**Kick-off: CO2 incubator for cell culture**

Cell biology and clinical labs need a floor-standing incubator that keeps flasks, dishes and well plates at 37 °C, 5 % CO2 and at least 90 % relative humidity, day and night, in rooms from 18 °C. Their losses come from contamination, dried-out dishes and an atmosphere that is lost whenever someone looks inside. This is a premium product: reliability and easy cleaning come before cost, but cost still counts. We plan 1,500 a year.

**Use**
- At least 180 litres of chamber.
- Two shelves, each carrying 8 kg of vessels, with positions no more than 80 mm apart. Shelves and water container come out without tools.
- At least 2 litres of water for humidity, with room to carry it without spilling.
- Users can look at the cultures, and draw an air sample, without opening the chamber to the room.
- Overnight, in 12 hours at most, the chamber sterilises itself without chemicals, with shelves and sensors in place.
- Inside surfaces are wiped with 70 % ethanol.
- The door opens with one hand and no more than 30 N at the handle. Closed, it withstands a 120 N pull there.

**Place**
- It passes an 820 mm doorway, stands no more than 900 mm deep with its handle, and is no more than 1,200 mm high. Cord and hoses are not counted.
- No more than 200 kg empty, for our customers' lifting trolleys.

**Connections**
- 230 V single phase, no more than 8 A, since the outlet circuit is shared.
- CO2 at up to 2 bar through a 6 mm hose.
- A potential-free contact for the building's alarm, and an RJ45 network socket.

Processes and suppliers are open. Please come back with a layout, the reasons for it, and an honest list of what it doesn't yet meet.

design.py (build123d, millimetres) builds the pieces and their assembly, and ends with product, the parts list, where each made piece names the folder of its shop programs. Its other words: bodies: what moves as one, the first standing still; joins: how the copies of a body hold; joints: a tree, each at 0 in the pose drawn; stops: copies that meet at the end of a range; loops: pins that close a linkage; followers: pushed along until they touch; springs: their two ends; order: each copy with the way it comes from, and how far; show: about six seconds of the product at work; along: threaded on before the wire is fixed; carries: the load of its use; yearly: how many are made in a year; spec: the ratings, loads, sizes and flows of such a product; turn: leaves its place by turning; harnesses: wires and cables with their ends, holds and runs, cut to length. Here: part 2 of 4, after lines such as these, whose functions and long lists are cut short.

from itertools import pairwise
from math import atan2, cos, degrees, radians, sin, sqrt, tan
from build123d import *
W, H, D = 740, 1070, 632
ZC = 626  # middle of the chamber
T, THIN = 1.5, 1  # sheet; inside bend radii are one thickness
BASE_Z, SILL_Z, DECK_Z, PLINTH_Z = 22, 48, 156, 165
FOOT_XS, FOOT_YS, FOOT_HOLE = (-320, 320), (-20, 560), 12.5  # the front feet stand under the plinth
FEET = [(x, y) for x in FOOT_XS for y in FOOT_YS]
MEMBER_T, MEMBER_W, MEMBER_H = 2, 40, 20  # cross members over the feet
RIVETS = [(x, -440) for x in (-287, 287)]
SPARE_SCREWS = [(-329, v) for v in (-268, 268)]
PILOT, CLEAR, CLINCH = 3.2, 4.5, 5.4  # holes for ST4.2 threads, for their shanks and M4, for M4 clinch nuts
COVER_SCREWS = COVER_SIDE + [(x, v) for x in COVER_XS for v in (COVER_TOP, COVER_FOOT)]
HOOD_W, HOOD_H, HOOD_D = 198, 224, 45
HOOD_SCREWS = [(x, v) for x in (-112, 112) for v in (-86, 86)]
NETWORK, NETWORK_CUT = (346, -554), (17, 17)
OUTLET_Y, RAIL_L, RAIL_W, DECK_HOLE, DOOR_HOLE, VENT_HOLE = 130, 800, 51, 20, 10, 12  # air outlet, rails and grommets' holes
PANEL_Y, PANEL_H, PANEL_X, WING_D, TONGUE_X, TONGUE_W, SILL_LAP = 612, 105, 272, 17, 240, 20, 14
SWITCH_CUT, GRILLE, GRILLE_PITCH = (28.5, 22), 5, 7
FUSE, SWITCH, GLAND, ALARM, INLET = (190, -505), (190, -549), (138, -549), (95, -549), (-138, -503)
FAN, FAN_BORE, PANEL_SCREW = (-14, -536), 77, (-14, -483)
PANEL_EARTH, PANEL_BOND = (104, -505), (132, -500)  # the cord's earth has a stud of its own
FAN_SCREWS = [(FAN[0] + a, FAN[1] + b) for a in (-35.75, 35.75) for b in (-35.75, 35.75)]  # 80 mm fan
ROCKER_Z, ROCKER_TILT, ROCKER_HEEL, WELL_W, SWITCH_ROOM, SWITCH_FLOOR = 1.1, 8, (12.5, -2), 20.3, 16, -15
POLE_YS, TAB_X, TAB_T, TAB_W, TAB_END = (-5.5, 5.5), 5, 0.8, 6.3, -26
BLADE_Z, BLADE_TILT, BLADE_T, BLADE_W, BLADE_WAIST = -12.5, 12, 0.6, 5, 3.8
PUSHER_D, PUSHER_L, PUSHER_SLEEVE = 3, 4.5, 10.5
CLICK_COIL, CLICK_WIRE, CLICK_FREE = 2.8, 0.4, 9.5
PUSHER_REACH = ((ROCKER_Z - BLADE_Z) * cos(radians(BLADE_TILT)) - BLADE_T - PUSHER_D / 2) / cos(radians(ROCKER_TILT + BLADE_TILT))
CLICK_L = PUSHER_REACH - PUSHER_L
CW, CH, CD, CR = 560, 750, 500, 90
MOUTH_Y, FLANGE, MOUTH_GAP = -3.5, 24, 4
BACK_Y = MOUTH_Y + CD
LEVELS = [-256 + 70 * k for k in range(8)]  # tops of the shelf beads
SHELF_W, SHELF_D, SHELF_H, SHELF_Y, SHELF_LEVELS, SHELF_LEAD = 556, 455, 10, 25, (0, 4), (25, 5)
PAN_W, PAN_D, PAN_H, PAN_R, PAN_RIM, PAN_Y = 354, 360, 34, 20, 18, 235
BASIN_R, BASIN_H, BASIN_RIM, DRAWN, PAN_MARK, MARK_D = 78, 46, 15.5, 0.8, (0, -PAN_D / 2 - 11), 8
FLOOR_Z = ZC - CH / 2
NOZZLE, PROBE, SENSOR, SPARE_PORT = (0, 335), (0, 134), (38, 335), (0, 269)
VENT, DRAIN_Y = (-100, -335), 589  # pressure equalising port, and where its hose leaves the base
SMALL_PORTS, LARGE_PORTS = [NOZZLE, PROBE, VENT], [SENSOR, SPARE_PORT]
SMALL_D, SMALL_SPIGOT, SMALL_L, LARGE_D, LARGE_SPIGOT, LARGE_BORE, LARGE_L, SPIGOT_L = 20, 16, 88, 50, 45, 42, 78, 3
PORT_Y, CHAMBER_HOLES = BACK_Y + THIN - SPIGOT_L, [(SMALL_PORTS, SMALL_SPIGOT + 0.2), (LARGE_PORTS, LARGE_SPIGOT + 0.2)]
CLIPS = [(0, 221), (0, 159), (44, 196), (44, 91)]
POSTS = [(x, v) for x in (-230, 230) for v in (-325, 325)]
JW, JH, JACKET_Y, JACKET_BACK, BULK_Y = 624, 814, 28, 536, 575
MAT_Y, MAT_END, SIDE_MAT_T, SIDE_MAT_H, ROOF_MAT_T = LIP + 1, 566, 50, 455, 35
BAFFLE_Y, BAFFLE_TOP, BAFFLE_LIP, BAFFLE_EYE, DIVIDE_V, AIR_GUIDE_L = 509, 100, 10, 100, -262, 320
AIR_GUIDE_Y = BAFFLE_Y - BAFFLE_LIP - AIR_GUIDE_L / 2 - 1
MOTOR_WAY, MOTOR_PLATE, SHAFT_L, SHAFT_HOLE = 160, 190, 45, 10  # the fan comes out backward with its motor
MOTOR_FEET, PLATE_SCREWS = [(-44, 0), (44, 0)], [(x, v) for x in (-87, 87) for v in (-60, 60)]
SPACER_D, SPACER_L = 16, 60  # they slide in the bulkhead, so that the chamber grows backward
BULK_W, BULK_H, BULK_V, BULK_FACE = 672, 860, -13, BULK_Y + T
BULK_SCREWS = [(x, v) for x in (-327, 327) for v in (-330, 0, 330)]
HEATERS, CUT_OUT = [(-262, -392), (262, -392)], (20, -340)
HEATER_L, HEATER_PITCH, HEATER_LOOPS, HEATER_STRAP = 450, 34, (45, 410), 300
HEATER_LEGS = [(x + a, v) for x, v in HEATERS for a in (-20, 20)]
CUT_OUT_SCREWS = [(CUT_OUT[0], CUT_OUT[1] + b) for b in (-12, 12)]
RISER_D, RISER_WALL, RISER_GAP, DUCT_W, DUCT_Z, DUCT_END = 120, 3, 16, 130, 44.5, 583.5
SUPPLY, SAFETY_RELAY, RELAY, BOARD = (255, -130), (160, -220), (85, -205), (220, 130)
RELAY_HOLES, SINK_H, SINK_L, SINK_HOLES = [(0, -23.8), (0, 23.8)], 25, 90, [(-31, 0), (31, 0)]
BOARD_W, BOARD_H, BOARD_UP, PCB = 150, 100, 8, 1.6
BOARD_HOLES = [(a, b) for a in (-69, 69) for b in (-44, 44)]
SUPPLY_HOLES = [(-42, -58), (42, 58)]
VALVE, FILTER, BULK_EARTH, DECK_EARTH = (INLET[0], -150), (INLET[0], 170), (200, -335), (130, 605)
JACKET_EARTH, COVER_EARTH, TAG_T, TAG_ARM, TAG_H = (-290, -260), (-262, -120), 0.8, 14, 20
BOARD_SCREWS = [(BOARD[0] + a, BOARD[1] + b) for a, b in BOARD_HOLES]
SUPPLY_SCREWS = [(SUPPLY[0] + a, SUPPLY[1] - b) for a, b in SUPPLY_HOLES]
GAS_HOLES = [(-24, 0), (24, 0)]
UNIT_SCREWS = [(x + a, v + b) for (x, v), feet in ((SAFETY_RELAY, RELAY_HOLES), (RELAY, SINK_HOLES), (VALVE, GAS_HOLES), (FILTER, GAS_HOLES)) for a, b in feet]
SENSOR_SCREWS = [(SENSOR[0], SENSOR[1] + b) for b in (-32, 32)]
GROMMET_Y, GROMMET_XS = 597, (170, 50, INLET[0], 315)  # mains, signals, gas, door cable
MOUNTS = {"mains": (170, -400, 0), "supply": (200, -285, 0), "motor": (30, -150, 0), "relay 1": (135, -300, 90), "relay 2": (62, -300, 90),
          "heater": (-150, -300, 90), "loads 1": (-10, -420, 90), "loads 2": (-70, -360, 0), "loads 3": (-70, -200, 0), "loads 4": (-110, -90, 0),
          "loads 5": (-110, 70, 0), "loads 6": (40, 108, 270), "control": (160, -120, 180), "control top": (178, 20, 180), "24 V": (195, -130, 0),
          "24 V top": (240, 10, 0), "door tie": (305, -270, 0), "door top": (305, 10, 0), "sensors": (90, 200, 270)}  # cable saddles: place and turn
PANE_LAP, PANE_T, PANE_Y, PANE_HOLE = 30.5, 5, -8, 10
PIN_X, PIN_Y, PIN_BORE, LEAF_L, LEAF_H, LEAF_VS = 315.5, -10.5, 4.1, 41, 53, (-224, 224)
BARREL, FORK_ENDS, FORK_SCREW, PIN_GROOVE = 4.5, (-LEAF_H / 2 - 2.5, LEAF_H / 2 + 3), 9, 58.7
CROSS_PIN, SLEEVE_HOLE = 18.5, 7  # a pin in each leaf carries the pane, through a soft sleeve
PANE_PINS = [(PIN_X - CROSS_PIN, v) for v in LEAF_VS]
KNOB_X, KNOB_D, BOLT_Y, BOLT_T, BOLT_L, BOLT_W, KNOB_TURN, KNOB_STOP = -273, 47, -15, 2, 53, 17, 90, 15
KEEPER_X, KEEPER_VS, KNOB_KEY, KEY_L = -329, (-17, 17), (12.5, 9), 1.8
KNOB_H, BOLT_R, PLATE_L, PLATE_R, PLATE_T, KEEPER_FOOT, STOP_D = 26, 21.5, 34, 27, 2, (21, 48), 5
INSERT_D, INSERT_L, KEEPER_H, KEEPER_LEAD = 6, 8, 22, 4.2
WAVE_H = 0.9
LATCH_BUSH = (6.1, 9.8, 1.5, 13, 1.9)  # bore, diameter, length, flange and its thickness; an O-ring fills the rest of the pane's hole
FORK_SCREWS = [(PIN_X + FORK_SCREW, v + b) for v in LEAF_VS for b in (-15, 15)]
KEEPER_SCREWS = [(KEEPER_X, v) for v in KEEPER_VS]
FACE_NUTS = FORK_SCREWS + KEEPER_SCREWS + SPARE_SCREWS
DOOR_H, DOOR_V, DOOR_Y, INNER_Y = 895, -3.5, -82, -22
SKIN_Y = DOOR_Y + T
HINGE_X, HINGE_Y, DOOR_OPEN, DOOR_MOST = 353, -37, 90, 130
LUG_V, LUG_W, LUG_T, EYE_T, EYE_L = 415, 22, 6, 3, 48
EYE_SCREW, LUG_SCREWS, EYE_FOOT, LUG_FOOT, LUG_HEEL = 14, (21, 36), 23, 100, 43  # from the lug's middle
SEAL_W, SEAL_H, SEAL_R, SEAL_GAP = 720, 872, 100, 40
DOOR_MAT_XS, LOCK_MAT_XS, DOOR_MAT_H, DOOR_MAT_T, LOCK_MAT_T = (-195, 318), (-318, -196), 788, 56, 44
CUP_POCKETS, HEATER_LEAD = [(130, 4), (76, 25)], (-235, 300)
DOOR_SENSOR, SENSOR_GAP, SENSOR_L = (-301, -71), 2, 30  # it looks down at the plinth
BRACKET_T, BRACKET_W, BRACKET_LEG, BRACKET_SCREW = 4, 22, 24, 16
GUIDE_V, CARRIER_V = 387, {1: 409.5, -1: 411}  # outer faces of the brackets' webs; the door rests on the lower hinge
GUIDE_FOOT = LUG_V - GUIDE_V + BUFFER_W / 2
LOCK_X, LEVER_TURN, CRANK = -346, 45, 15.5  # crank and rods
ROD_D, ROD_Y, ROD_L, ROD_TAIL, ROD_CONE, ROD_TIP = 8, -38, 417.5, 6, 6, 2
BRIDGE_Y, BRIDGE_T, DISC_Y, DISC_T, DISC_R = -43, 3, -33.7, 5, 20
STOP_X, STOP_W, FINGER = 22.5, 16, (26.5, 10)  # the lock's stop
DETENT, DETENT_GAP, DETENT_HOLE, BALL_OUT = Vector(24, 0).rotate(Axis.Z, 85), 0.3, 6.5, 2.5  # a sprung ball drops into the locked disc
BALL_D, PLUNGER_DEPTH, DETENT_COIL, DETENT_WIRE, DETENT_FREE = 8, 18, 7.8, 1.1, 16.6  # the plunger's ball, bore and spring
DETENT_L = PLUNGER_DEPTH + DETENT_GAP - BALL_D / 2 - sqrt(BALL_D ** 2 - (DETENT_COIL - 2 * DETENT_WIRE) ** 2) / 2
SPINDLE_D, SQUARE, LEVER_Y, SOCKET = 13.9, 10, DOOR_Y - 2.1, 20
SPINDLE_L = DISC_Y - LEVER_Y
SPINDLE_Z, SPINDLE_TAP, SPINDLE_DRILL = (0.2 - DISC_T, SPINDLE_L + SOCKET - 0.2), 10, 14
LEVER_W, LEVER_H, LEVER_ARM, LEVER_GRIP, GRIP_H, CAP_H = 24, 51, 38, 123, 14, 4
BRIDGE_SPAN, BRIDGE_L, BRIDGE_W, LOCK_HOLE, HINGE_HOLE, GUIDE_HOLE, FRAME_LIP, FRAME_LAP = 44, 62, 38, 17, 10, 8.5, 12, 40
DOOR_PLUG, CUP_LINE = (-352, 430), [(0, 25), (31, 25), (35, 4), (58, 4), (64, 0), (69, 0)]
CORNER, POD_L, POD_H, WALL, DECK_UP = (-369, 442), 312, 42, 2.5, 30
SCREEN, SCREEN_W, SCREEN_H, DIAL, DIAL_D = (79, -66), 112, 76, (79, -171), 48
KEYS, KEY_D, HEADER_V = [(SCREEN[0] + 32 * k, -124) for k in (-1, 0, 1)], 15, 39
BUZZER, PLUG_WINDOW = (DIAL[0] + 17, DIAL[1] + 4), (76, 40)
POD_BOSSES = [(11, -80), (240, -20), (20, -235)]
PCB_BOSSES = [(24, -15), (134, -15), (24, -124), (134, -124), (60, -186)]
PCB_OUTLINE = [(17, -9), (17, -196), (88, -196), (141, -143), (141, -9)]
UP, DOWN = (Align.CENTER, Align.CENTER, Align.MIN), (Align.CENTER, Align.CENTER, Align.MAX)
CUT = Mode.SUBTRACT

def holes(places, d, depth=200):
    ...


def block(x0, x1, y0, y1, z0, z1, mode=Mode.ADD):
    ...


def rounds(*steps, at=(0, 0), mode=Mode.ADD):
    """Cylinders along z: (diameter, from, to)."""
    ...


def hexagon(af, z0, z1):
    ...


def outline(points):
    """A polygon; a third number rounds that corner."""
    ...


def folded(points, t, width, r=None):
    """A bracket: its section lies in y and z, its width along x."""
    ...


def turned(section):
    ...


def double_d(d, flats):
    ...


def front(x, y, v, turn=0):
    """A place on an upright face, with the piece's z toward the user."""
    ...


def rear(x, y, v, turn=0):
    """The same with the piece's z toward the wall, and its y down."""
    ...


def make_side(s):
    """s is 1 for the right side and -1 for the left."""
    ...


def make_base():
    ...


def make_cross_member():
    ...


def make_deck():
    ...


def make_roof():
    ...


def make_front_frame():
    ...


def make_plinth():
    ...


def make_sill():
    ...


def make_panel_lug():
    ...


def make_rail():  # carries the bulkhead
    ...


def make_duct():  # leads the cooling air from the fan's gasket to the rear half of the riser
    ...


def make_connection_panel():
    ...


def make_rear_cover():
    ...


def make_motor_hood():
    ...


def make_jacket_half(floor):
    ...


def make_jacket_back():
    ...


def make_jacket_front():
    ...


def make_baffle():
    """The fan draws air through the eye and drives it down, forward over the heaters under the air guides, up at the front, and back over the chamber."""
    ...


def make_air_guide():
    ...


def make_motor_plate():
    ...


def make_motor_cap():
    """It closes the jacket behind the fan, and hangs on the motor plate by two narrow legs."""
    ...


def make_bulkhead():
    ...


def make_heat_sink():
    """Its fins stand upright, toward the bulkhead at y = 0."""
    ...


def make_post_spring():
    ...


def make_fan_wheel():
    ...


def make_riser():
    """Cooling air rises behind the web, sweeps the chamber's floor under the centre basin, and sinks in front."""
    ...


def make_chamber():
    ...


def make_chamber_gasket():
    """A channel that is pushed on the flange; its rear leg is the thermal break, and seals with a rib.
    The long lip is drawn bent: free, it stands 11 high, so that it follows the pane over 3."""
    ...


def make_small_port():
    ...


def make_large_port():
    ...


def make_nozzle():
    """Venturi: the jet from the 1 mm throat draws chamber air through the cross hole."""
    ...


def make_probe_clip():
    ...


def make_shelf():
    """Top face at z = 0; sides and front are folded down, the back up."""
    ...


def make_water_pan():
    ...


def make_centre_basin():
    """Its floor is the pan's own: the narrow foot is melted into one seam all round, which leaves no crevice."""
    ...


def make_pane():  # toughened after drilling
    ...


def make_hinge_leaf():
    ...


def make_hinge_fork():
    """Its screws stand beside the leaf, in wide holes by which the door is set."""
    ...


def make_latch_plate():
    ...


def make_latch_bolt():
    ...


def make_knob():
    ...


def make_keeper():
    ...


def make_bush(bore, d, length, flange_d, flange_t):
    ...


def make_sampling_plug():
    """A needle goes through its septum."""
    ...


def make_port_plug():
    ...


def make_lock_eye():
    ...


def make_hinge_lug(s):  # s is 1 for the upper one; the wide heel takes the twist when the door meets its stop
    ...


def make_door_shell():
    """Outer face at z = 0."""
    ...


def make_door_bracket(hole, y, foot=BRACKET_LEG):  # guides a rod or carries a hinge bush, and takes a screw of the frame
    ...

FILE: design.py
def make_lock_bridge():  # its tab is the lock's stop, loaded edgewise
    foot = BRIDGE_Y - SKIN_Y - BRIDGE_T
    half = [(BRIDGE_SPAN, 0), (BRIDGE_SPAN, foot), (BRIDGE_L, foot)]
    with BuildPart() as part:
        add(folded([(-v, z) for v, z in half[::-1]] + half, BRIDGE_T, BRIDGE_W))
        add(Rot(0, 0, -90) * folded([(0, 0), (STOP_X, 0), (STOP_X, BRIDGE_Y - DISC_Y - DISC_T)], BRIDGE_T, STOP_W))
        holes([(0, 0)], LOCK_HOLE)
        holes([DETENT], 12.5)
    return part.part


def make_lock_disc():  # its two fingers meet the stop, and the wide one is the ball's greased track
    edge, reach = STOP_W / 2 + 0.05, DETENT.length + 5
    with BuildPart() as part:
        with BuildSketch():
            Circle(DISC_R)
            add(outline([(-1.5, edge), (FINGER[0], edge, 1), (FINGER[0], reach, 10), (-1.5, reach, 4)]))
            with Locations(Rot(0, 0, -LEVER_TURN) * Pos(FINGER[0] / 2, -edge - FINGER[1] / 2)):
                RectangleRounded(*FINGER, 1)
            Rectangle(SQUARE + 0.15, SQUARE + 0.15, rotation=45, mode=CUT)
            with PolarLocations(CRANK, 2, -LEVER_TURN / 2):
                Circle(2.1, mode=CUT)
            with Locations(DETENT.rotate(Axis.Z, -LEVER_TURN)):
                Circle(DETENT_HOLE / 2, mode=CUT)
        extrude(amount=-DISC_T)
    return part.part


def make_lock_spindle():
    low, high = SPINDLE_Z
    with BuildPart() as part:
        rounds((SPINDLE_D, low, high))
        with PolarLocations(0, 4):
            for ends in ((low, 0), (SPINDLE_L, high)):
                block(SQUARE / 2, SQUARE, -SQUARE, SQUARE, *ends, CUT)
        for d, depth in ((4, SPINDLE_TAP), (3.3, SPINDLE_DRILL)):  # M4
            rounds((d, low, low + depth), (d, high - depth, high), mode=CUT)
    return part.part


def make_lock_rod():
    with BuildPart() as part:
        add(turned(outline([(0, -ROD_TAIL), (ROD_D / 2, -ROD_TAIL), (ROD_D / 2, ROD_L - ROD_CONE), (ROD_TIP / 2, ROD_L), (0, ROD_L)])))
        holes([Rot(90, 0, 0)], 4)
    return part.part


def lever_plan(inset):
    """The lever seen from the door: the arm along x, then the grip at 45 degrees."""
    half, slant = LEVER_W / 2 - inset, radians(LEVER_TURN)
    elbow, reach = half * tan(slant / 2), LEVER_GRIP - inset
    tips = [(LEVER_ARM + reach * cos(slant) + s * half * sin(slant), reach * sin(slant) - s * half * cos(slant), 7 - inset) for s in (1, -1)]
    return outline([(-half, -half, 7 - inset), (LEVER_ARM + elbow, -half, 10 - inset), *tips, (LEVER_ARM - elbow, half, 3 + inset), (-half, half, 7 - inset)])


def make_lever():
    """The seam to its cap is z = 0; the hub reaches toward the door."""
    with BuildPart() as part:
        for wall, mode in ((0, Mode.ADD), (3, CUT)):
            with BuildSketch():
                add(lever_plan(wall))
            extrude(amount=GRIP_H - wall, taper=1, mode=mode)
            with BuildSketch():
                with Locations((9, 0)):
                    RectangleRounded(LEVER_W + 18 - 2 * wall, LEVER_W - 2 * wall, 7 - wall)
            extrude(amount=LEVER_H - wall, taper=1, mode=mode)
        with BuildSketch(Plane.XY.offset(LEVER_H - 1)):  # square socket; its corners run into the walls
            Rectangle(SQUARE + 5, SQUARE + 5, rotation=45)
        extrude(amount=1 - SOCKET, taper=0.6)
        with BuildSketch(Plane.XY.offset(LEVER_H - SOCKET)):
            Rectangle(SQUARE + 0.5, SQUARE + 0.5, rotation=45)
        extrude(amount=SOCKET, taper=0.5, mode=CUT)
    return part.part


def make_lever_cap():
    with BuildPart() as part:
        with BuildSketch():
            add(lever_plan(0).mirror(Plane.XZ))
        extrude(amount=CAP_H, taper=2)
        fillet(part.edges().group_by(Axis.Z)[-1], 2.5)
        with BuildSketch():  # spigot, welded into the lever by ultrasound
            add(lever_plan(2.98).mirror(Plane.XZ))
            add(lever_plan(4.8).mirror(Plane.XZ), mode=CUT)
        extrude(amount=-2.5)
    return part.part


# ---------------------------------------------------------------- controller
def pod_form(wall):
    """The triangular housing, drafted, with both tips bevelled."""
    reach = POD_L + 4 - 2.4 * wall
    with BuildPart() as part:
        for z, side, slope in ((0, wall, 0), (POD_H - wall, wall + 1.5, 14)):
            with BuildSketch(Plane.XY.offset(z)):
                Polygon((side, -side), (side, slope - reach), (reach - slope, -side), align=None)
        loft(ruled=True)
        for way in ((1, 0), (0, -1)):
            split(bisect_by=Plane(Vector(way) * (POD_L - 1.4 * wall), z_dir=(*way, 1)), keep=Keep.BOTTOM)
        if not wall:
            fillet(part.faces().sort_by(Axis.Z)[-1].edges(), 2)
    return part.part


def make_controller_housing():
    with BuildPart() as part:
        add(pod_form(0))
        add(pod_form(WALL), mode=CUT)
        with BuildSketch(Plane.XY.offset(POD_H - WALL)):  # ribs of the long bosses
            with Locations(*POD_BOSSES):
                Rectangle(1.8, 20)
        extrude(amount=-DECK_UP, taper=0.6)
        for places, foot, d, bore in ((POD_BOSSES, 0, 10, 4), (PCB_BOSSES, DECK_UP, 6, 2.3)):
            tall = POD_H - WALL - foot
            with Locations(*[(x, y, foot) for x, y in places]):
                Cone(d / 2, d / 2 + tall / 100, tall, align=UP)
                Cone(bore / 2, bore / 2 - tall / 100, tall, align=UP, mode=CUT)
        with BuildSketch(Plane.XY.offset(POD_H - WALL)):
            with Locations(SCREEN):
                RectangleRounded(SCREEN_W, SCREEN_H, 2)
            with Locations(*KEYS):
                Circle(KEY_D / 2 + 0.4)
            with Locations(DIAL):
                Circle(6)
            with Locations(BUZZER):  # sound hole under the dial
                Circle(3)
        extrude(amount=WALL, mode=CUT)
    return part.part


def make_dial():
    with BuildPart() as part:
        r = DIAL_D / 2
        add(turned(outline([(0, 0), (4.8, 0), (5, 8, 1), (r - 2.6, 8, 1), (r - 2, 0), (r, 0), (r - 0.8, 10, 2), (0, 10)])))
        with BuildSketch():  # for a 6 mm shaft with a flat at 4.5
            Circle(3.05)
            with Locations((0, 3.06)):
                Rectangle(6, 3, mode=CUT)
        extrude(amount=8, taper=0.55, mode=CUT)
        with PolarLocations(3.3, 3, 210, 180):  # crush ribs
            rounds((1, 0, 8))
        rounds((6.2, 0, 1.2), mode=CUT)
    return part.part


def make_key():
    with BuildPart() as part:
        r = KEY_D / 2
        add(turned(outline([(0, 0), (3.9, 0), (4, 6.5), (r - 1.6, 6.5), (r - 1.4, 0), (r, 0), (r - 0.2, 8.5, 1), (0, 8.5)])))
        Box(3.9, 3.9, 2.3, align=UP, mode=CUT)  # for the switch's 3.8 mm square head
        with PolarLocations(2.3, 4):  # crush ribs
            rounds((1, 0, 2.3))
        Cone(1.5, 1.4, 6.5, align=UP, mode=CUT)
    return part.part


def make_display_board():
    with BuildPart() as part:
        with BuildSketch():
            Polygon(*PCB_OUTLINE, align=None)
        extrude(amount=PCB)
        holes(PCB_BOSSES, 3.2)
        holes([(DIAL[0], DIAL[1] + b) for b in (-5.6, 5.6)], 2.6)  # the encoder's lugs
    return part.part


def make_control_board():
    with BuildPart() as part:
        Box(BOARD_W, BOARD_H, PCB, align=UP)
        holes(BOARD_HOLES, 3.2)
    return part.part


# ---------------------------------------------------------------- bought parts
def make_screw(d, length):
    """Pan head with a cross recess; tapping screws, whose sizes aren't whole, are pointed."""
    head, tall = {2.9: (5.5, 2.4), 3: (5.6, 2.4), 4: (8, 3.1), 4.2: (8, 3.5), 4.8: (9.1, 4), 5: (9.5, 3.7)}[d]
    tip, point = (0.1 * d, 0.8 * d) if d % 1 else (0.38 * d, 0.12 * d)
    with BuildPart() as part:
        add(turned(outline([(0, -length), (tip, -length), (d / 2, point - length), (d / 2, 0), (head / 2, 0), (head / 2, tall, 0.55 * tall), (0, tall)])))
        with Locations((0, 0, tall)), PolarLocations(0, 2, angular_range=180):
            Box(head / 2, d / 5, tall, mode=CUT)
    return part.part


def make_shoulder_screw(d, length, thread, thread_l, head, tall):
    """The shoulder's end is z = 0."""
    with BuildPart() as part:
        rounds((thread, -thread_l, 0), (d - 0.04, 0, length), (head, length, length + tall))
        add(hexagon(d / 2, length + 2, length + tall), mode=CUT)
    return part.part


def make_post_screw():
    with BuildPart() as part:
        rounds((5, -70, 0), (8.5, 0, 5))
        add(hexagon(4, 2.3, 5), mode=CUT)
    return part.part


def make_nut(d, af, tall):
    with BuildPart() as part:
        add(hexagon(af, 0, tall))
        holes([(0, 0)], d)
    return part.part


def make_flange_nut(d, af, tall, flange):
    with BuildPart() as part:
        add(hexagon(af, 0, tall))
        rounds((flange, 0, d / 5))
        holes([(0, 0)], d)
    return part.part


def make_earth_tag():
    with BuildPart() as part:
        rounds((22, 0, TAG_T))
        add(Rot(0, 0, 90) * folded([(0, 0), (TAG_ARM + TAG_T / 2, 0), (TAG_ARM + TAG_T / 2, TAG_H)], TAG_T, 6.3))
        holes([(0, 0)], 14.3)
    return part.part


def make_tie_mount():
    with BuildPart() as part:
        block(-3, 3, -5, 5, 0, 4.5)
        block(-3, 3, -2.5, 2.5, 1, 3.2, CUT)
        rounds((4.7, -5, 0), (5.4, -2.5, -T))
    return part.part


def make_chamber_rest():
    """Edge profile on the front frame, whose edge is z = 0; it carries the chamber's front."""
    top = MOUTH_GAP - THIN + 0.3
    with BuildPart() as part:
        with BuildSketch(Plane.YZ):
            add(outline([(-1.2, -4.5), (0.1, -4.5), (0.1, 0), (T - 0.1, 0), (T - 0.1, -4.5), (T + 1.2, -4.5), (T + 1.2, top, 1.8), (-1.2, top, 1.8)]))
        extrude(amount=150, both=True)
    return part.part


def make_stepped(*steps, bore=0):
    with BuildPart() as part:
        rounds(*steps)
        if bore:
            holes([(0, 0)], bore)
    return part.part


def make_tube(d, bore, length):
    return make_stepped((d, 0, length), bore=bore)


def make_knob_insert():
    return make_stepped((INSERT_D, -INSERT_L, 0), bore=5)


def make_grommet(hole, bore, outside):
    return make_stepped((outside, 0, 2), (hole, -T, 0), (hole + 1.6, -T - 2, -T), bore=bore)


def make_foot():
    with BuildPart() as part:
        rounds((40, 0, 5), (26, 5, 7), (10, 14, 54))
        add(hexagon(17, 7, 14))
    return part.part


def make_post():
    with BuildPart() as part:
        rounds((20, 0, 1), (10, 1, JACKET_BACK - BACK_Y - 2 * THIN))
        rounds((5, 24, 50), mode=CUT)
    return part.part


def make_mat(w, h, t, bores=(), windows=()):
    with BuildPart() as part:
        with BuildSketch():
            Rectangle(w, h)
            for place, *size in windows:
                with Locations(place):
                    RectangleRounded(*size, mode=CUT)
        extrude(amount=t)
        for places, d in bores:
            holes(places, d + 1)
    return part.part


def make_side_mat():
    """Two of them stand one on the other, so that they pass the rear opening."""
    return make_mat(SIDE_MAT_H, MAT_END - MAT_Y, SIDE_MAT_T)


def make_floor_mat():
    return make_mat(JW, MAT_END - MAT_Y, ZC - JH / 2 - DECK_Z - T, [([(0, PAN_Y - (MAT_Y + MAT_END) / 2)], RISER_D)])


def make_roof_mat():
    return make_mat(JW, MAT_END - MAT_Y, ROOF_MAT_T)


def make_front_mat():
    """A quarter of the frame round the chamber's mouth; it stays clear of the chamber, and carries none of its load."""
    return make_mat(JW / 2, JH / 2, JACKET_Y - MAT_Y, windows=[((-JW / 4, -JH / 4), CW + 2 * MOUTH_GAP, CH + 2 * MOUTH_GAP, CR + MOUTH_GAP)])


def make_rear_mat():
    bores = [(SMALL_PORTS, SMALL_D), (LARGE_PORTS + [CUT_OUT], LARGE_D), (POSTS, SPACER_D)]
    windows = [((x, -JH / 2), 76, 66, 8) for x, _ in HEATERS] + [((0, 0), MOTOR_WAY + 2, MOTOR_WAY - 2, 8)]
    return make_mat(JW, JH - 1, MAT_END - JACKET_BACK, bores, windows)


def make_motor_mat():
    return make_mat(MOTOR_WAY - 4, MOTOR_WAY - 9, MAT_END - JACKET_BACK, [([(0, 0)], SPACER_D)])


def make_door_mat():
    with BuildPart() as part:
        block(*DOOR_MAT_XS, -DOOR_MAT_H / 2, DOOR_MAT_H / 2, 0, DOOR_MAT_T)
    return part.part


def make_lock_mat():
    """It keeps the liner's heat off lock, wires and controller; the wires run between it and the door's skin."""
    (outer, inner), top, corner = LOCK_MAT_XS, DOOR_MAT_H / 2, SEAL_R - FRAME_LAP
    with BuildPart() as part:
        with BuildSketch():
            add(outline([(inner, -top), (inner, top), (outer, top, corner), (outer, -top, corner)]))
        extrude(amount=LOCK_MAT_T)
        rounds(*[(d, LOCK_MAT_T - deep, LOCK_MAT_T) for d, deep in CUP_POCKETS], at=(KNOB_X, 0), mode=CUT)
        holes([(HEATER_LEAD[0], -HEATER_LEAD[1])], 24)
    return part.part


def make_door_heater():
    with BuildPart() as part:
        with BuildSketch():
            RectangleRounded(620, 780, CR)
            with Locations((KNOB_X, 0)):
                Circle(CUP_LINE[-1][0] + 2, mode=CUT)
        extrude(amount=T)
    return part.part


def make_heater():
    """A flat serpentine of 2.6 m, which gives 1 W a square centimetre; a strap with a foot carries its far end."""
    near, far = HEATER_LOOPS
    loops = [(-20 - HEATER_PITCH * (k - step), far if k % 2 else near) for k in (4, 3, 2, 1) for step in (0, 1)]
    with BuildPart() as part:
        with BuildLine(Plane.XZ):
            FilletPolyline((20, -18), (20, HEATER_L), (loops[0][0], HEATER_L), *loops, (-20, -18), radius=16)
        with BuildSketch(Plane.XY.offset(-18)):
            with Locations((20, 0)):
                Circle(4.25)
        sweep()
        for x in (-20, 20):
            rounds((14, -15, 0), (7.5, -25, -18), at=(x, 0))
            add(Pos(x, 0) * hexagon(19, 0, 5))
            block(x - 3.15, x + 3.15, -0.4, 0.4, -36.5, -25)
        foot = JH / 2 - THIN + HEATERS[0][1]
        block(loops[0][0] - 7, 27, -7, 7, HEATER_STRAP, HEATER_STRAP + T)
        block(-80, -60, -foot, foot, HEATER_STRAP, HEATER_STRAP + T)
    return part.part


def make_cut_out():
    with BuildPart() as part:
        block(-4, 4, -16, 16, 0, 0.6)
        rounds((16.2, 0, 4.5), (15, 4.5, 13))
        for x in (-5, 5):
            block(x - 0.4, x + 0.4, -3.15, 3.15, 13, 22)
        holes([(0, -12), (0, 12)], 3.4)
    return part.part


def make_motor():
    with BuildPart() as part:
        block(-52, 52, -15, 15, 0, 2)
        rounds((24, 2, 36), (16, 56, 70))
        block(-30.5, 30.5, -22, 42, 36, 56)
        block(-18, 18, 22, 53, 25, 67)
        rounds((8.1, 0, 60), mode=CUT)
        holes(MOTOR_FEET, CLEAR)
    return part.part


def make_motor_shaft():
    with BuildPart() as part:
        rounds((8, -SHAFT_L, 60), (5, -SHAFT_L - 9, -SHAFT_L))
        with BuildSketch(Plane.XY.offset(-SHAFT_L)):
            add(double_d(6.5, 5))
        extrude(amount=-0.9)
    return part.part


def make_fan_gasket():
    with BuildPart() as part:
        with BuildSketch():
            RectangleRounded(88, 88, 4)
            Circle(FAN_BORE / 2 - 1, mode=CUT)
        extrude(amount=3)
    return part.part


def make_fan_frame():
    with BuildPart() as part:
        with BuildSketch():
            RectangleRounded(80, 80, 4)
            Circle(FAN_BORE / 2, mode=CUT)
        extrude(amount=25)
        rounds((36, 22, 25))
        with PolarLocations(0, 3):
            block(0, 39, -2, 2, 22, 25)
        rounds((3, 8, 22))
        holes([(x - FAN[0], v - FAN[1]) for x, v in FAN_SCREWS], 4.3)
    return part.part


def make_fan_rotor():
    with BuildPart() as part:
        rounds((36, 1, 21.6))
        with Locations((0, 0, 11)), PolarLocations(26, 7):
            Box(21, 22, 1.2, rotation=(50, 0, 0))
        rounds((3.05, 7.95, 22), mode=CUT)
    return part.part


def make_supply():
    with BuildPart() as part:
        block(-48.5, 48.5, -64.5, 47.5, 0, 30)
        block(-48.5, 48.5, 47.5, 64.5, 0, 4)
        block(-34, 34, 47.5, 62.5, 4, 19)  # seven screw terminals
        block(-48.5, -35.5, -64.5, -51.5, 4, 30, CUT)
        holes(SUPPLY_HOLES, 3.5)
    return part.part


def make_relay():
    with BuildPart() as part:
        Box(45, 60, 23, align=UP)
        for s in (1, -1):
            block(-6, 6, s * 18, s * 30, 2, 23, CUT)
        holes(RELAY_HOLES, CLEAR)
    return part.part


def make_safety_relay():
    with BuildPart() as part:
        Box(50, 34, 42, align=UP)
        Box(12, 60, 2, align=UP)
        holes(RELAY_HOLES, CLEAR)
    return part.part


def make_plunger():
    with BuildPart() as part:
        rounds((12, -22, 0))
        chamfer(part.edges().filter_by(GeomType.CIRCLE), 1)
        rounds((BALL_D + 0.1, -PLUNGER_DEPTH, -0.5), (BALL_D - 0.2, -0.5, 0), mode=CUT)
        block(-6, 6, -1, 1, -22, -19.5, CUT)
    return part.part


def make_plunger_ball():
    with BuildPart() as part:
        with Locations((0, 0, BALL_OUT - BALL_D / 2)):
            Sphere(BALL_D / 2)
    return part.part


def make_plunger_spring():
    return make_tube(DETENT_COIL, DETENT_COIL - 2 * DETENT_WIRE, DETENT_L)


def make_hinge_pin():
    return make_stepped((7, 0, 1.5), (4, -PIN_GROOVE, 0), (3.2, -61, 0), (4, -61, -PIN_GROOVE - 0.65))


def make_retaining_washer():
    with BuildPart() as part:
        add(make_tube(7, 3.2, 0.6))
        block(-1.35, 1.35, 0, 4, 0, 1, CUT)
    return part.part


def make_gas_unit(coil):
    with BuildPart() as part:
        block(-30, 30, -10, 10, 0, 2)
        with Locations(Location((0, 0, GROMMET_Y - BULK_FACE), (90, 0, 0))):
            Cylinder(6, 70)
            Cylinder(12 if coil else 17, 36)
        block(-12, 12, -10, 10, 2, 50 if coil else 10)
        holes([Location((0, 0, GROMMET_Y - BULK_FACE), (90, 0, 0))], 4)
        holes(GAS_HOLES, CLEAR)
    return part.part


def make_elbow(*steps, bend, bore=4):
    """Push-in elbow: its branch leaves toward -y at the height bend."""
    with BuildPart() as part:
        rounds(*steps)
        ends = part.part.bounding_box()
        with Locations(Location((0, 0, bend), (90, 0, 0))):
            Cylinder(bore / 2 + 3, 16, align=UP)
            Cylinder(bore / 2, 16, align=UP, mode=CUT)
        rounds((bore, ends.min.Z, bend + bore / 2) if bend > 0 else (6, bend - 2, ends.max.Z), mode=CUT)
    return part.part


def make_co2_sensor():
    with BuildPart() as part:
        rounds((38, -112, -80), (41.4, -80, 0), (36, 2, 24))
        fillet(part.edges().sort_by(Axis.Z)[0], 3)
        with BuildSketch():
            Circle(25)
            SlotCenterToCenter(64, 16, rotation=90)
        extrude(amount=2)
        add(Pos(0, 0, -77) * make_tube(44, 37.2, 4), mode=CUT)
        rounds((4, -112, -110), mode=CUT)
        holes([(0, -32), (0, 32)], 6)
    return part.part


def make_screw_in(*steps):
    with BuildPart() as part:
        add(hexagon(14, 0, 6))
        rounds((10, -8, 0), *steps)
    return part.part


def make_gland():
    with BuildPart() as part:
        add(hexagon(19, 0, 5.5))
        add(hexagon(19, 6.5, 15))
        rounds((16, -8, 6.5), (18, 15, 23))
        fillet(part.edges().sort_by(Axis.Z)[-1], 3.5)
        holes([(0, 0)], 7.4)  # as tightened on the cord
    return part.part


def make_snap_in(w, h, depth, well):
    """A panel part with a rim in front and two catches behind."""
    with BuildPart() as part:
        Box(w + 3, h + 3, 2.2, align=UP)
        Box(w - 0.2, h - 0.2, depth, align=DOWN)
        with BuildSketch(Plane.XZ):
            Polygon((w / 2 - 0.2, -T), (w / 2 - 0.2, -9), (w / 2 + 0.5, -T), align=None)
            mirror(about=Plane.YZ)
        extrude(amount=4, both=True)
        with Locations((0, 0, 2.2)):
            Box(*well, align=DOWN, mode=CUT)
    return part.part


def make_mains_switch():
    """The floor of the well stops the rocker both ways."""
    with BuildPart() as part:
        add(make_snap_in(*SWITCH_CUT, 17, (26.2, WELL_W, ROCKER_Z - Vector(ROCKER_HEEL).rotate(Axis.Z, -ROCKER_TILT).Y)))
        Box(SWITCH_ROOM, WELL_W, -SWITCH_FLOOR, align=DOWN, mode=CUT)
        for y in POLE_YS:
            with Locations((0, y, TAB_END)), GridLocations(2 * TAB_X, 0, 2, 1):  # the tabs' inner ends are the blade's contact and its rest
                Box(TAB_T, TAB_W, BLADE_Z - TAB_END - (TAB_X + TAB_T / 2) * tan(radians(BLADE_TILT)), align=UP)
            with BuildSketch(Plane.XZ.offset(-y)):  # the load's tab goes on to a knife edge
                with Locations((0, SWITCH_FLOOR)):
                    Polygon((-1, 0), (TAB_X, 0), (TAB_X, TAB_T), (TAB_T, TAB_T), (0, BLADE_Z - SWITCH_FLOOR), align=None)
            extrude(amount=TAB_W / 2, both=True)
            for s in (1, -1):  # horns in the blade's notches
                block(-TAB_T / 2, TAB_T / 2, y + s * (BLADE_WAIST / 2 + 0.1), y + s * TAB_W / 2, SWITCH_FLOOR, BLADE_Z + 2 * BLADE_T)
        holes([Location((0, 0, ROCKER_Z), (90, 0, 0))], 1.3, 10.6)
    return part.part


def make_rocker():
    with BuildPart() as part:
        with BuildSketch(Plane.XZ):
            Polygon((0, ROCKER_HEEL[1]), ROCKER_HEEL, (12.2, 3.2), (0, 1.4), align=None)
            mirror(about=Plane.YZ)
        extrude(amount=10, both=True)
        Cylinder(0.6, 21.1, rotation=(90, 0, 0))
        for y in POLE_YS:  # sleeves for springs and plungers
            rounds((PUSHER_D + 2, -PUSHER_SLEEVE, 0), at=(0, y))
            rounds((PUSHER_D + 0.1, -PUSHER_SLEEVE, 0), at=(0, y), mode=CUT)
    return part.part


def make_rocker_spring():
    return make_tube(CLICK_COIL, CLICK_COIL - 2 * CLICK_WIRE, CLICK_L)


def make_rocker_plunger():
    with BuildPart() as part:
        rounds((PUSHER_D, 0, PUSHER_L))
        Sphere(PUSHER_D / 2)
    return part.part


def make_contact_blade():
    with BuildPart() as part:
        with BuildSketch():
            Rectangle(2 * TAB_X + 2, BLADE_W)
            with GridLocations(0, BLADE_W, 1, 2):
                Rectangle(TAB_T + 0.4, BLADE_W - BLADE_WAIST, mode=CUT)
        extrude(amount=BLADE_T)
    return part.part


def make_display():
    with BuildPart() as part:
        block(-60, 60, -43, 43, 3.5, POD_H - WALL - DECK_UP)
        for y in (-HEADER_V, HEADER_V):  # pin header and rest
            block(-10.2, 10.2, y - 1.25, y + 1.25, 0, 3.5)
    return part.part


def make_encoder():
    with BuildPart() as part:
        Box(12, 13.2, 6.5, align=UP)
        rounds((7, 6.5, 11.5))
        rounds((5.1, 4, 11.5), mode=CUT)
    return part.part


def make_encoder_shaft():
    with BuildPart() as part:
        rounds((5, 4, 12), (6, 12, 21.5))
        block(-3, 3, 1.5, 3, 14.2, 21.5, CUT)
    return part.part


def make_key_switch():
    with BuildPart() as part:
        Box(12, 12, 3.5, align=UP)
        rounds((6.9, 2, 3.5), mode=CUT)
    return part.part


def make_key_plunger():
    with BuildPart() as part:
        rounds((6.8, 2.3, 4.3))
        block(-1.9, 1.9, -1.9, 1.9, 4.3, 7.3)
    return part.part


# ---------------------------------------------------------------- assembly
OPEN = Pos(HINGE_X, HINGE_Y) * Rot(0, 0, DOOR_OPEN) * Pos(-HINGE_X, -HINGE_Y)
ENDS = ((1, 0), (-1, 180))  # upper and lower end: sign and turn
PIN_AT = Vector(CRANK, 0).rotate(Axis.Z, -LEVER_TURN / 2)
ROD_LEAN = degrees(atan2(PIN_AT.X, GUIDE_V + BRACKET_T / 2 - PIN_AT.Y))
RODS = [OPEN * Pos(LOCK_X + s * PIN_AT.X, ROD_Y, ZC + s * PIN_AT.Y) * Rot(0, turn - ROD_LEAN, 0) for s, turn in ENDS]
PANE_FACE, PORT_END, JACKET_MID, MAT_MID = PANE_Y - PANE_T, PORT_Y + SMALL_L, (JACKET_Y + JACKET_BACK) / 2, (MAT_Y + MAT_END) / 2


def outward(x, y, v, turn=0):
    return OPEN * front(x, y, v, turn)


def inward(x, y, v):
    return OPEN * rear(x, y, v)


def pod(x, v, up):
    return outward(CORNER[0] + x, DOOR_Y - up, CORNER[1] + v)


def each(place, points, y, piece):
    return [place(x, y, v) * piece for x, v in points]


EARTHS = [front(PANEL_EARTH[0], PANEL_Y, PANEL_EARTH[1]), Pos(*DECK_EARTH, DECK_Z), rear(BULK_EARTH[0], BULK_Y, BULK_EARTH[1]),
          rear(JACKET_EARTH[0], BULK_Y, JACKET_EARTH[1]), front(COVER_EARTH[0], D + THIN, COVER_EARTH[1]), front(PANEL_BOND[0], PANEL_Y, PANEL_BOND[1])]
SPINDLE_ENDS = [inward(LOCK_X, DISC_Y + DISC_T, 0), outward(LOCK_X, LEVER_Y - SOCKET, 0)]
MOTOR_Y, NOSE = BULK_FACE + T, inward(LOCK_X + DETENT.X, DISC_Y - DETENT_GAP, DETENT.Y)

ROCKER_AT = rear(SWITCH[0], PANEL_Y + ROCKER_Z, SWITCH[1]) * Rot(0, -ROCKER_TILT, 0)
SLEEVES = [ROCKER_AT * Pos(0, y) for y in POLE_YS]
BLADES = [rear(SWITCH[0], PANEL_Y + BLADE_Z, SWITCH[1] - y) * Rot(0, BLADE_TILT, 0) for y in POLE_YS]
DOOR_FOOT, SENSOR_AT = ZC + DOOR_V - DOOR_H / 2, OPEN * Pos(*DOOR_SENSOR)

if __name__ == "__main__":
    tapping, screw4, screw5 = make_screw(4.2, 9.5), make_screw(4, 8), make_screw(5, 10)
    stud, stop_pin = make_stepped((4, 0, 10)), make_stepped((STOP_D + 0.08, 0, PLATE_T), (STOP_D, PLATE_T, 8))
    wide_washer, rod, pivot = make_tube(16, 4.3, 1.2), make_lock_rod(), make_shoulder_screw(8, 8, 6, 8, 13, 5.5)
    flange_nut4, flange_nut5 = make_flange_nut(4, 7, 4.6, 10), make_flange_nut(5, 8, 5, 11.8)
    rail, foot, eye, shelf, quarter = make_rail(), make_foot(), make_lock_eye(), make_shelf(), Pos(JW / 4, JH / 4) * make_front_mat()
    assembly = Compound(children=[
        Pos(0, 0, BASE_Z) * make_base(),  # Base-1
        Pos(0, 0, ZC) * make_side(-1),  # Left side-1
        Pos(0, 0, ZC) * make_side(1),  # Right side-1
        Pos(0, 0, DECK_Z) * make_deck(),  # Deck-1
        Pos(0, 0, H) * Rot(0, 180, 0) * make_roof(),  # Roof-1
        front(0, 0, 0) * make_front_frame(),  # Front frame-1
        rear(0, DOOR_Y, (BASE_Z + PLINTH_Z) / 2 - ZC) * make_plinth(),  # Plinth-1
        Pos(0, PANEL_Y, SILL_Z) * make_sill(),  # Sill-1
        Pos(PANEL_SCREW[0], PANEL_Y - T, DECK_Z) * make_panel_lug(),  # Panel lug-1
        Pos(0, PAN_Y, DUCT_Z) * make_duct(),  # Cooling duct-1
        *each(rear, [FAN], DUCT_END, make_fan_gasket()),  # Fan gasket
        *[front(s * (W / 2 - T), BULK_Y, 0, 90 * s) * rail for s in (-1, 1)],  # Rail
        *[Pos(0, y, BASE_Z + T) * make_cross_member() for y in FOOT_YS],  # Cross member
        *[Pos(x, y, BASE_Z + T + MEMBER_T) * make_nut(10, 17, 8) for x, y in FEET],  # Weld nut
        *[Pos(x, y) * foot for x, y in FEET],  # Levelling foot
        *each(front, RIVETS, 0, make_stepped((8, 0, 1.3), (4, -3, 0), (5.6, -7, -3), bore=2.4)),  # Blind rivet
        *each(rear, FACE_NUTS, T, make_stepped((7.9, 0, 2), (CLINCH, -0.9, 0), bore=4)),  # Clinch nut
        *[front(LOCK_X, 0, s * LUG_V, turn) * eye for s, turn in ENDS],  # Lock eye
        front(HINGE_X, 0, LUG_V) * make_hinge_lug(1),  # Hinge lug-1
        front(HINGE_X, 0, -LUG_V, 180) * make_hinge_lug(-1),  # Lower hinge lug-1
        *[front(x, 0, s * (LUG_V - b)) * screw5 for s in (1, -1) for x, b in zip((LOCK_X, HINGE_X, HINGE_X), (EYE_SCREW, *LUG_SCREWS))],  # Lug screw
        *[rear(LOCK_X, T + EYE_T, s * (LUG_V - EYE_SCREW)) * make_nut(5, 10, 4) for s in (1, -1)],  # Eye nut
        Pos(0, 0, FLOOR_Z - MOUTH_GAP) * make_chamber_rest(),  # Chamber rest-1
        *[Pos(x, GROMMET_Y, DECK_Z + T) * make_grommet(DECK_HOLE, 15, 25) for x in GROMMET_XS],  # Deck grommet
        *[Pos(HINGE_X, HINGE_Y, z) * make_grommet(DOOR_HOLE, 7.4, 14) for z in (PLINTH_Z, DOOR_FOOT + T)],  # Door grommet
        *[Pos(VENT[0], y, z + T) * make_grommet(VENT_HOLE, 8, 16) for y, z in ((GROMMET_Y, DECK_Z), (DRAIN_Y, BASE_Z))],  # Vent grommet
        *[Pos(s * (JW + 1) / 2, MAT_MID, DECK_Z + T + k * SIDE_MAT_H) * Rot(0, 90 * s, 0) * make_side_mat() for s in (-1, 1) for k in (0.5, 1.5)],  # Side mat
        Pos(0, MAT_MID, DECK_Z + T) * make_floor_mat(),  # Floor mat-1
        Pos(0, MAT_MID, H - T - ROOF_MAT_T) * make_roof_mat(),  # Roof mat-1
        *[front(0, y, 0, turn) * Rot(0, flip, 0) * quarter for y, flip in ((JACKET_Y, 0), (MAT_Y, 180)) for _, turn in ENDS],  # Front mat
        front(0, MAT_END, 0) * make_rear_mat(),  # Rear mat-1
        Pos(0, JACKET_MID, ZC - JH / 2) * make_jacket_half(True),  # Jacket bottom-1
        Pos(0, JACKET_MID, ZC + JH / 2) * Rot(0, 180, 0) * make_jacket_half(False),  # Jacket top-1
        front(0, JACKET_BACK, 0) * make_jacket_back(),  # Jacket back-1
        rear(0, JACKET_Y, 0) * make_jacket_front(),  # Jacket front-1
        rear(0, BAFFLE_Y, 0) * make_baffle(),  # Baffle-1
        *[Pos(s * (JW / 2 - THIN), AIR_GUIDE_Y, ZC + DIVIDE_V) * Rot(0, 0, 90 * s) * make_air_guide() for s in (-1, 1)],  # Air guide
        *[front(x, JACKET_BACK - THIN, v, 180 * (x < 0)) * make_heater() for x, v in HEATERS],  # Heater
        *each(rear, HEATER_LEGS[:1], JACKET_BACK, make_earth_tag()),  # Earth tag
        *[rear(x, JACKET_BACK + TAG_T * (k == 0), v) * make_nut(14, 21, 7) for k, (x, v) in enumerate(HEATER_LEGS)],  # Heater nut
        rear(CUT_OUT[0], JACKET_BACK, CUT_OUT[1]) * make_cut_out(),  # Thermal cutout-1
        *each(rear, CUT_OUT_SCREWS, JACKET_BACK + 0.6, make_screw(2.9, 6.5)),  # Cutout screw
        Pos(0, PAN_Y, DECK_Z + T) * make_riser(),  # Riser-1
        *each(rear, POSTS, JACKET_BACK, make_tube(SPACER_D, 5.5, SPACER_L)),  # Spacer
        front(0, BULK_Y, 0) * make_bulkhead(),  # Bulkhead-1
        *each(rear, BULK_SCREWS, BULK_FACE, tapping),  # Bulkhead screw
        *each(rear, POSTS, BULK_FACE, make_post_spring()),  # Post spring
        *each(rear, POSTS, JACKET_BACK + SPACER_L, make_tube(25, 5.3, 1.2)),  # Post washer
        *each(rear, POSTS, JACKET_BACK + SPACER_L + 1.2, make_post_screw()),  # Post screw
        rear(0, BULK_FACE, 0) * make_motor_plate(),  # Motor plate-1
        rear(0, JACKET_BACK, 0) * make_motor_cap(),  # Motor cap-1
        rear(0, JACKET_BACK + THIN, 0) * make_motor_mat(),  # Motor mat-1
        *each(rear, PLATE_SCREWS, MOTOR_Y, tapping),  # Plate screw
        *each(rear, MOTOR_FEET, MOTOR_Y + 2, tapping),  # Motor screw
        rear(0, MOTOR_Y, 0) * make_motor(),  # Motor-1
        rear(0, MOTOR_Y, 0) * make_motor_shaft(),  # Motor shaft-1
        front(0, MOTOR_Y - SHAFT_L, 0) * make_fan_wheel(),  # Fan wheel-1
        front(0, MOTOR_Y - SHAFT_L - THIN, 0) * flange_nut5,  # Wheel nut-1
        *each(rear, [SUPPLY], BULK_FACE, make_supply()),  # Power supply
        *each(rear, SUPPLY_SCREWS, BULK_FACE + 4, make_screw(2.9, 9.5)),  # Supply screw
        *each(rear, [SAFETY_RELAY], BULK_FACE, make_safety_relay()),  # Safety relay
        Pos(RELAY[0], BULK_FACE, ZC + RELAY[1]) * make_heat_sink(),  # Heat sink-1
        *each(rear, [RELAY], BULK_FACE + SINK_H, make_relay()),  # Relay
        *[rear(RELAY[0], BULK_FACE + SINK_H + 2, RELAY[1] + b) * screw4 for _, b in RELAY_HOLES],  # Relay screw
        *each(rear, [VALVE], BULK_FACE, make_gas_unit(True)),  # Gas valve
        *each(rear, [FILTER], BULK_FACE, make_gas_unit(False)),  # Gas filter
        *each(rear, UNIT_SCREWS, BULK_FACE + 2, tapping),  # Unit screw
        *each(rear, BOARD_SCREWS, BULK_Y, make_tube(4.2, 3, BOARD_UP)),  # Standoff
        *each(rear, [BOARD], BULK_Y + BOARD_UP, make_control_board()),  # Control board
        *each(rear, BOARD_SCREWS, BULK_Y + BOARD_UP + PCB, make_screw(3, 6)),  # Board screw
        *[place * stud for place in EARTHS],  # Earth stud
        *[place * Pos(0, 0, up) * flange_nut4 for place, up in zip(EARTHS, (T + 1, T + 1, T + 1, T + 2, THIN + 1, T + 1))],  # Earth nut
        *[rear(x, BULK_FACE, v, turn) * make_tie_mount() for x, v, turn in MOUNTS.values()],  # Tie mount
        front(0, MOUTH_Y, 0) * make_chamber(),  # Chamber-1
        front(0, 0, 0) * make_chamber_gasket(),  # Chamber gasket-1
        *each(rear, POSTS, BACK_Y + THIN, make_post()),  # Post
        *each(rear, SMALL_PORTS, PORT_Y, make_small_port()),  # Small port
        *each(rear, LARGE_PORTS, PORT_Y, make_large_port()),  # Large port
        *each(front, CLIPS, BACK_Y, make_probe_clip()),  # Probe clip
        *each(front, [NOZZLE], PORT_Y, make_nozzle()),  # Nozzle
        *each(front, [SPARE_PORT], PORT_Y, make_port_plug()),  # Port plug
        rear(NOZZLE[0], PORT_END, NOZZLE[1], -90) * make_elbow((10, -8, 0), (13, 0, 21), bend=GROMMET_Y - PORT_END),  # Gas elbow-1
        *each(front, [PROBE], PORT_Y, make_screw_in((4, 6, 32), (8, -SMALL_L - 10, -8))),  # Temperature probe
        *each(front, [VENT], PORT_Y, make_screw_in((13, 6, 24))),  # Vent filter
        rear(VENT[0], PORT_END, VENT[1], 180) * make_elbow((10, -8, 0), (15, 0, 22), bend=GROMMET_Y - PORT_END, bore=6),  # Vent elbow-1
        *each(rear, [SENSOR], BULK_FACE, make_co2_sensor()),  # CO2 sensor
        *each(rear, [SENSOR], BULK_FACE - 75, Torus(19.5, 1.5)),  # Sensor ring
        *each(rear, SENSOR_SCREWS, BULK_FACE + 2, tapping),  # Sensor screw
        *[Pos(0, SHELF_Y + SHELF_D / 2, ZC + LEVELS[k] + SHELF_H) * shelf for k in SHELF_LEVELS],  # Shelf
        Pos(0, PAN_Y, FLOOR_Z + DRAWN + PAN_H) * make_water_pan(),  # Water pan-1
        Pos(0, PAN_Y, FLOOR_Z + DRAWN) * make_centre_basin(),  # Centre basin-1
        Pos(0, PANEL_Y, SILL_Z) * make_connection_panel(),  # Connection panel-1
        *each(rear, [PANEL_SCREW], PANEL_Y, tapping),  # Panel screw
        *each(front, [FAN], PANEL_Y - T, make_fan_frame()),  # Cooling fan
        *each(front, [FAN], PANEL_Y - T, make_fan_rotor()),  # Cooling rotor
        *each(rear, FAN_SCREWS, PANEL_Y, make_screw(4.8, 13)),  # Fan screw
        *each(rear, [SWITCH], PANEL_Y, make_mains_switch()),  # Mains switch
        ROCKER_AT * make_rocker(),  # Rocker-1
        *[place * Pos(0, 0, -CLICK_L) * make_rocker_spring() for place in SLEEVES],  # Rocker spring
        *[place * Pos(0, 0, -PUSHER_REACH) * make_rocker_plunger() for place in SLEEVES],  # Rocker plunger
        *[place * make_contact_blade() for place in BLADES],  # Contact blade
        *each(rear, [FUSE], PANEL_Y, make_stepped((21, 0, 4), (16, 4, 10), (12, -34, 0))),  # Fuse holder
        *each(rear, [ALARM], PANEL_Y, make_stepped((16, 0, 4), (12, -16, 0), bore=3.6)),  # Alarm socket
        *each(front, [FUSE, ALARM], PANEL_Y - T, make_nut(12, 15, 3)),  # Panel nut
        *each(rear, [GLAND], PANEL_Y, make_gland()),  # Cable gland
        *each(front, [GLAND], PANEL_Y - T, make_nut(16, 22, 5)),  # Gland nut
        *each(rear, [INLET], PANEL_Y, make_elbow((12, -21, 12), (17, -6, -T), bend=GROMMET_Y - PANEL_Y)),  # Gas inlet
        *each(rear, [INLET], PANEL_Y, make_tube(25, 12, 10)),  # Inlet nut
        *each(rear, [NETWORK], D, make_snap_in(*NETWORK_CUT, 32, (11.8, 8.4, 15))),  # Network socket
        front(0, D + THIN, 0) * make_rear_cover(),  # Rear cover-1
        *each(rear, COVER_SCREWS, D + THIN, tapping),  # Cover screw
        front(0, D + THIN + HOOD_D, 0) * make_motor_hood(),  # Motor hood-1
        *each(rear, HOOD_SCREWS, D + 2 * THIN, tapping),  # Hood screw
        *[front(PIN_X, 0, v) * make_hinge_fork() for v in LEAF_VS],  # Hinge fork
        *each(front, FORK_SCREWS, -2, screw4),  # Fork screw
        front(KEEPER_X, 0, 0) * make_keeper(),  # Keeper-1
        *each(front, KEEPER_SCREWS, -WALL, screw4),  # Keeper screw
        *each(front, SPARE_SCREWS, 0, screw4),  # Blanking screw
        front(0, PANE_Y, 0) * make_pane(),  # Pane-1
        *[Pos(PIN_X, PIN_Y, ZC + v) * make_hinge_leaf() for v in LEAF_VS],  # Hinge leaf
        *each(front, PANE_PINS, PANE_Y, make_tube(SLEEVE_HOLE - 0.5, 3.2, PANE_T)),  # Pane sleeve
        *each(front, PANE_PINS, PIN_Y + BARREL, make_stepped((3, 0, 10))),  # Pane pin
        *[Pos(PIN_X, PIN_Y, ZC + v - LEAF_H / 2 - 0.5) * make_tube(8, 4.2, 0.5) for v in LEAF_VS],  # Thrust washer
        *[Pos(PIN_X, PIN_Y, ZC + v + FORK_ENDS[1]) * make_hinge_pin() for v in LEAF_VS],  # Hinge pin
        *[Pos(PIN_X, PIN_Y, ZC + v + FORK_ENDS[1] - PIN_GROOVE - 0.6) * make_retaining_washer() for v in LEAF_VS],  # Retaining washer
        front(0, PANE_FACE, 0) * make_sampling_plug(),  # Sampling plug-1
        front(KNOB_X, PANE_FACE, 0) * make_latch_plate(),  # Latch plate-1
        front(KNOB_X + KNOB_STOP, PANE_FACE, 0) * stop_pin,  # Stop pin-1
        rear(KNOB_X, (PANE_FACE + PANE_Y - LATCH_BUSH[2]) / 2, 0) * Torus(4, 1.25),  # Knob ring-1
        rear(KNOB_X, PANE_Y, 0) * make_bush(*LATCH_BUSH),  # Latch bush-1
        rear(KNOB_X, PANE_Y + LATCH_BUSH[-1], 0) * make_tube(10, 6.2, WAVE_H),  # Knob spring washer-1
        rear(KNOB_X, BOLT_Y - BOLT_T + KEY_L, 0) * make_shoulder_screw(6, 10, 5, 9.5, 10, 4.5),  # Knob screw-1
        rear(KNOB_X, BOLT_Y - BOLT_T + KEY_L, 0) * make_knob_insert(),  # Knob insert-1
        front(KNOB_X, BOLT_Y, 0) * make_latch_bolt(),  # Latch bolt-1
        front(KNOB_X, BOLT_Y - BOLT_T, 0) * make_knob(),  # Knob-1
        outward(0, DOOR_Y, 0) * make_door_shell(),  # Door shell-1
        *[outward(LOCK_X, INNER_Y - T, s * GUIDE_V, turn) * make_door_bracket(GUIDE_HOLE, ROD_Y, GUIDE_FOOT) for s, turn in ENDS],  # Rod guide
        *[outward(HINGE_X, INNER_Y - T, s * CARRIER_V[s], 180 - turn) * make_door_bracket(HINGE_HOLE, HINGE_Y) for s, turn in ENDS],  # Hinge bracket
        *[Pos(HINGE_X, HINGE_Y, ZC + s * CARRIER_V[s]) * Rot(turn, 0, 0) * make_bush(8.05, HINGE_HOLE, 4.5, 15, 1) for s, turn in ENDS],  # Hinge bush
        *[Pos(HINGE_X, HINGE_Y, ZC + s * (LUG_V - LUG_T / 2)) * Rot(180 - turn, 0, 0) * pivot for s, turn in ENDS],  # Pivot screw
        outward(LOCK_X, BRIDGE_Y, 0) * make_lock_bridge(),  # Lock bridge-1
        inward(LOCK_X + DETENT.X, BRIDGE_Y - BRIDGE_T - 10, DETENT.Y) * make_nut(12, 19, 10),  # Plunger nut-1
        NOSE * make_plunger(),  # Plunger-1
        NOSE * Pos(0, 0, -PLUNGER_DEPTH) * make_plunger_spring(),  # Plunger spring-1
        NOSE * Pos(0, 0, DETENT_GAP - BALL_OUT) * make_plunger_ball(),  # Plunger ball-1
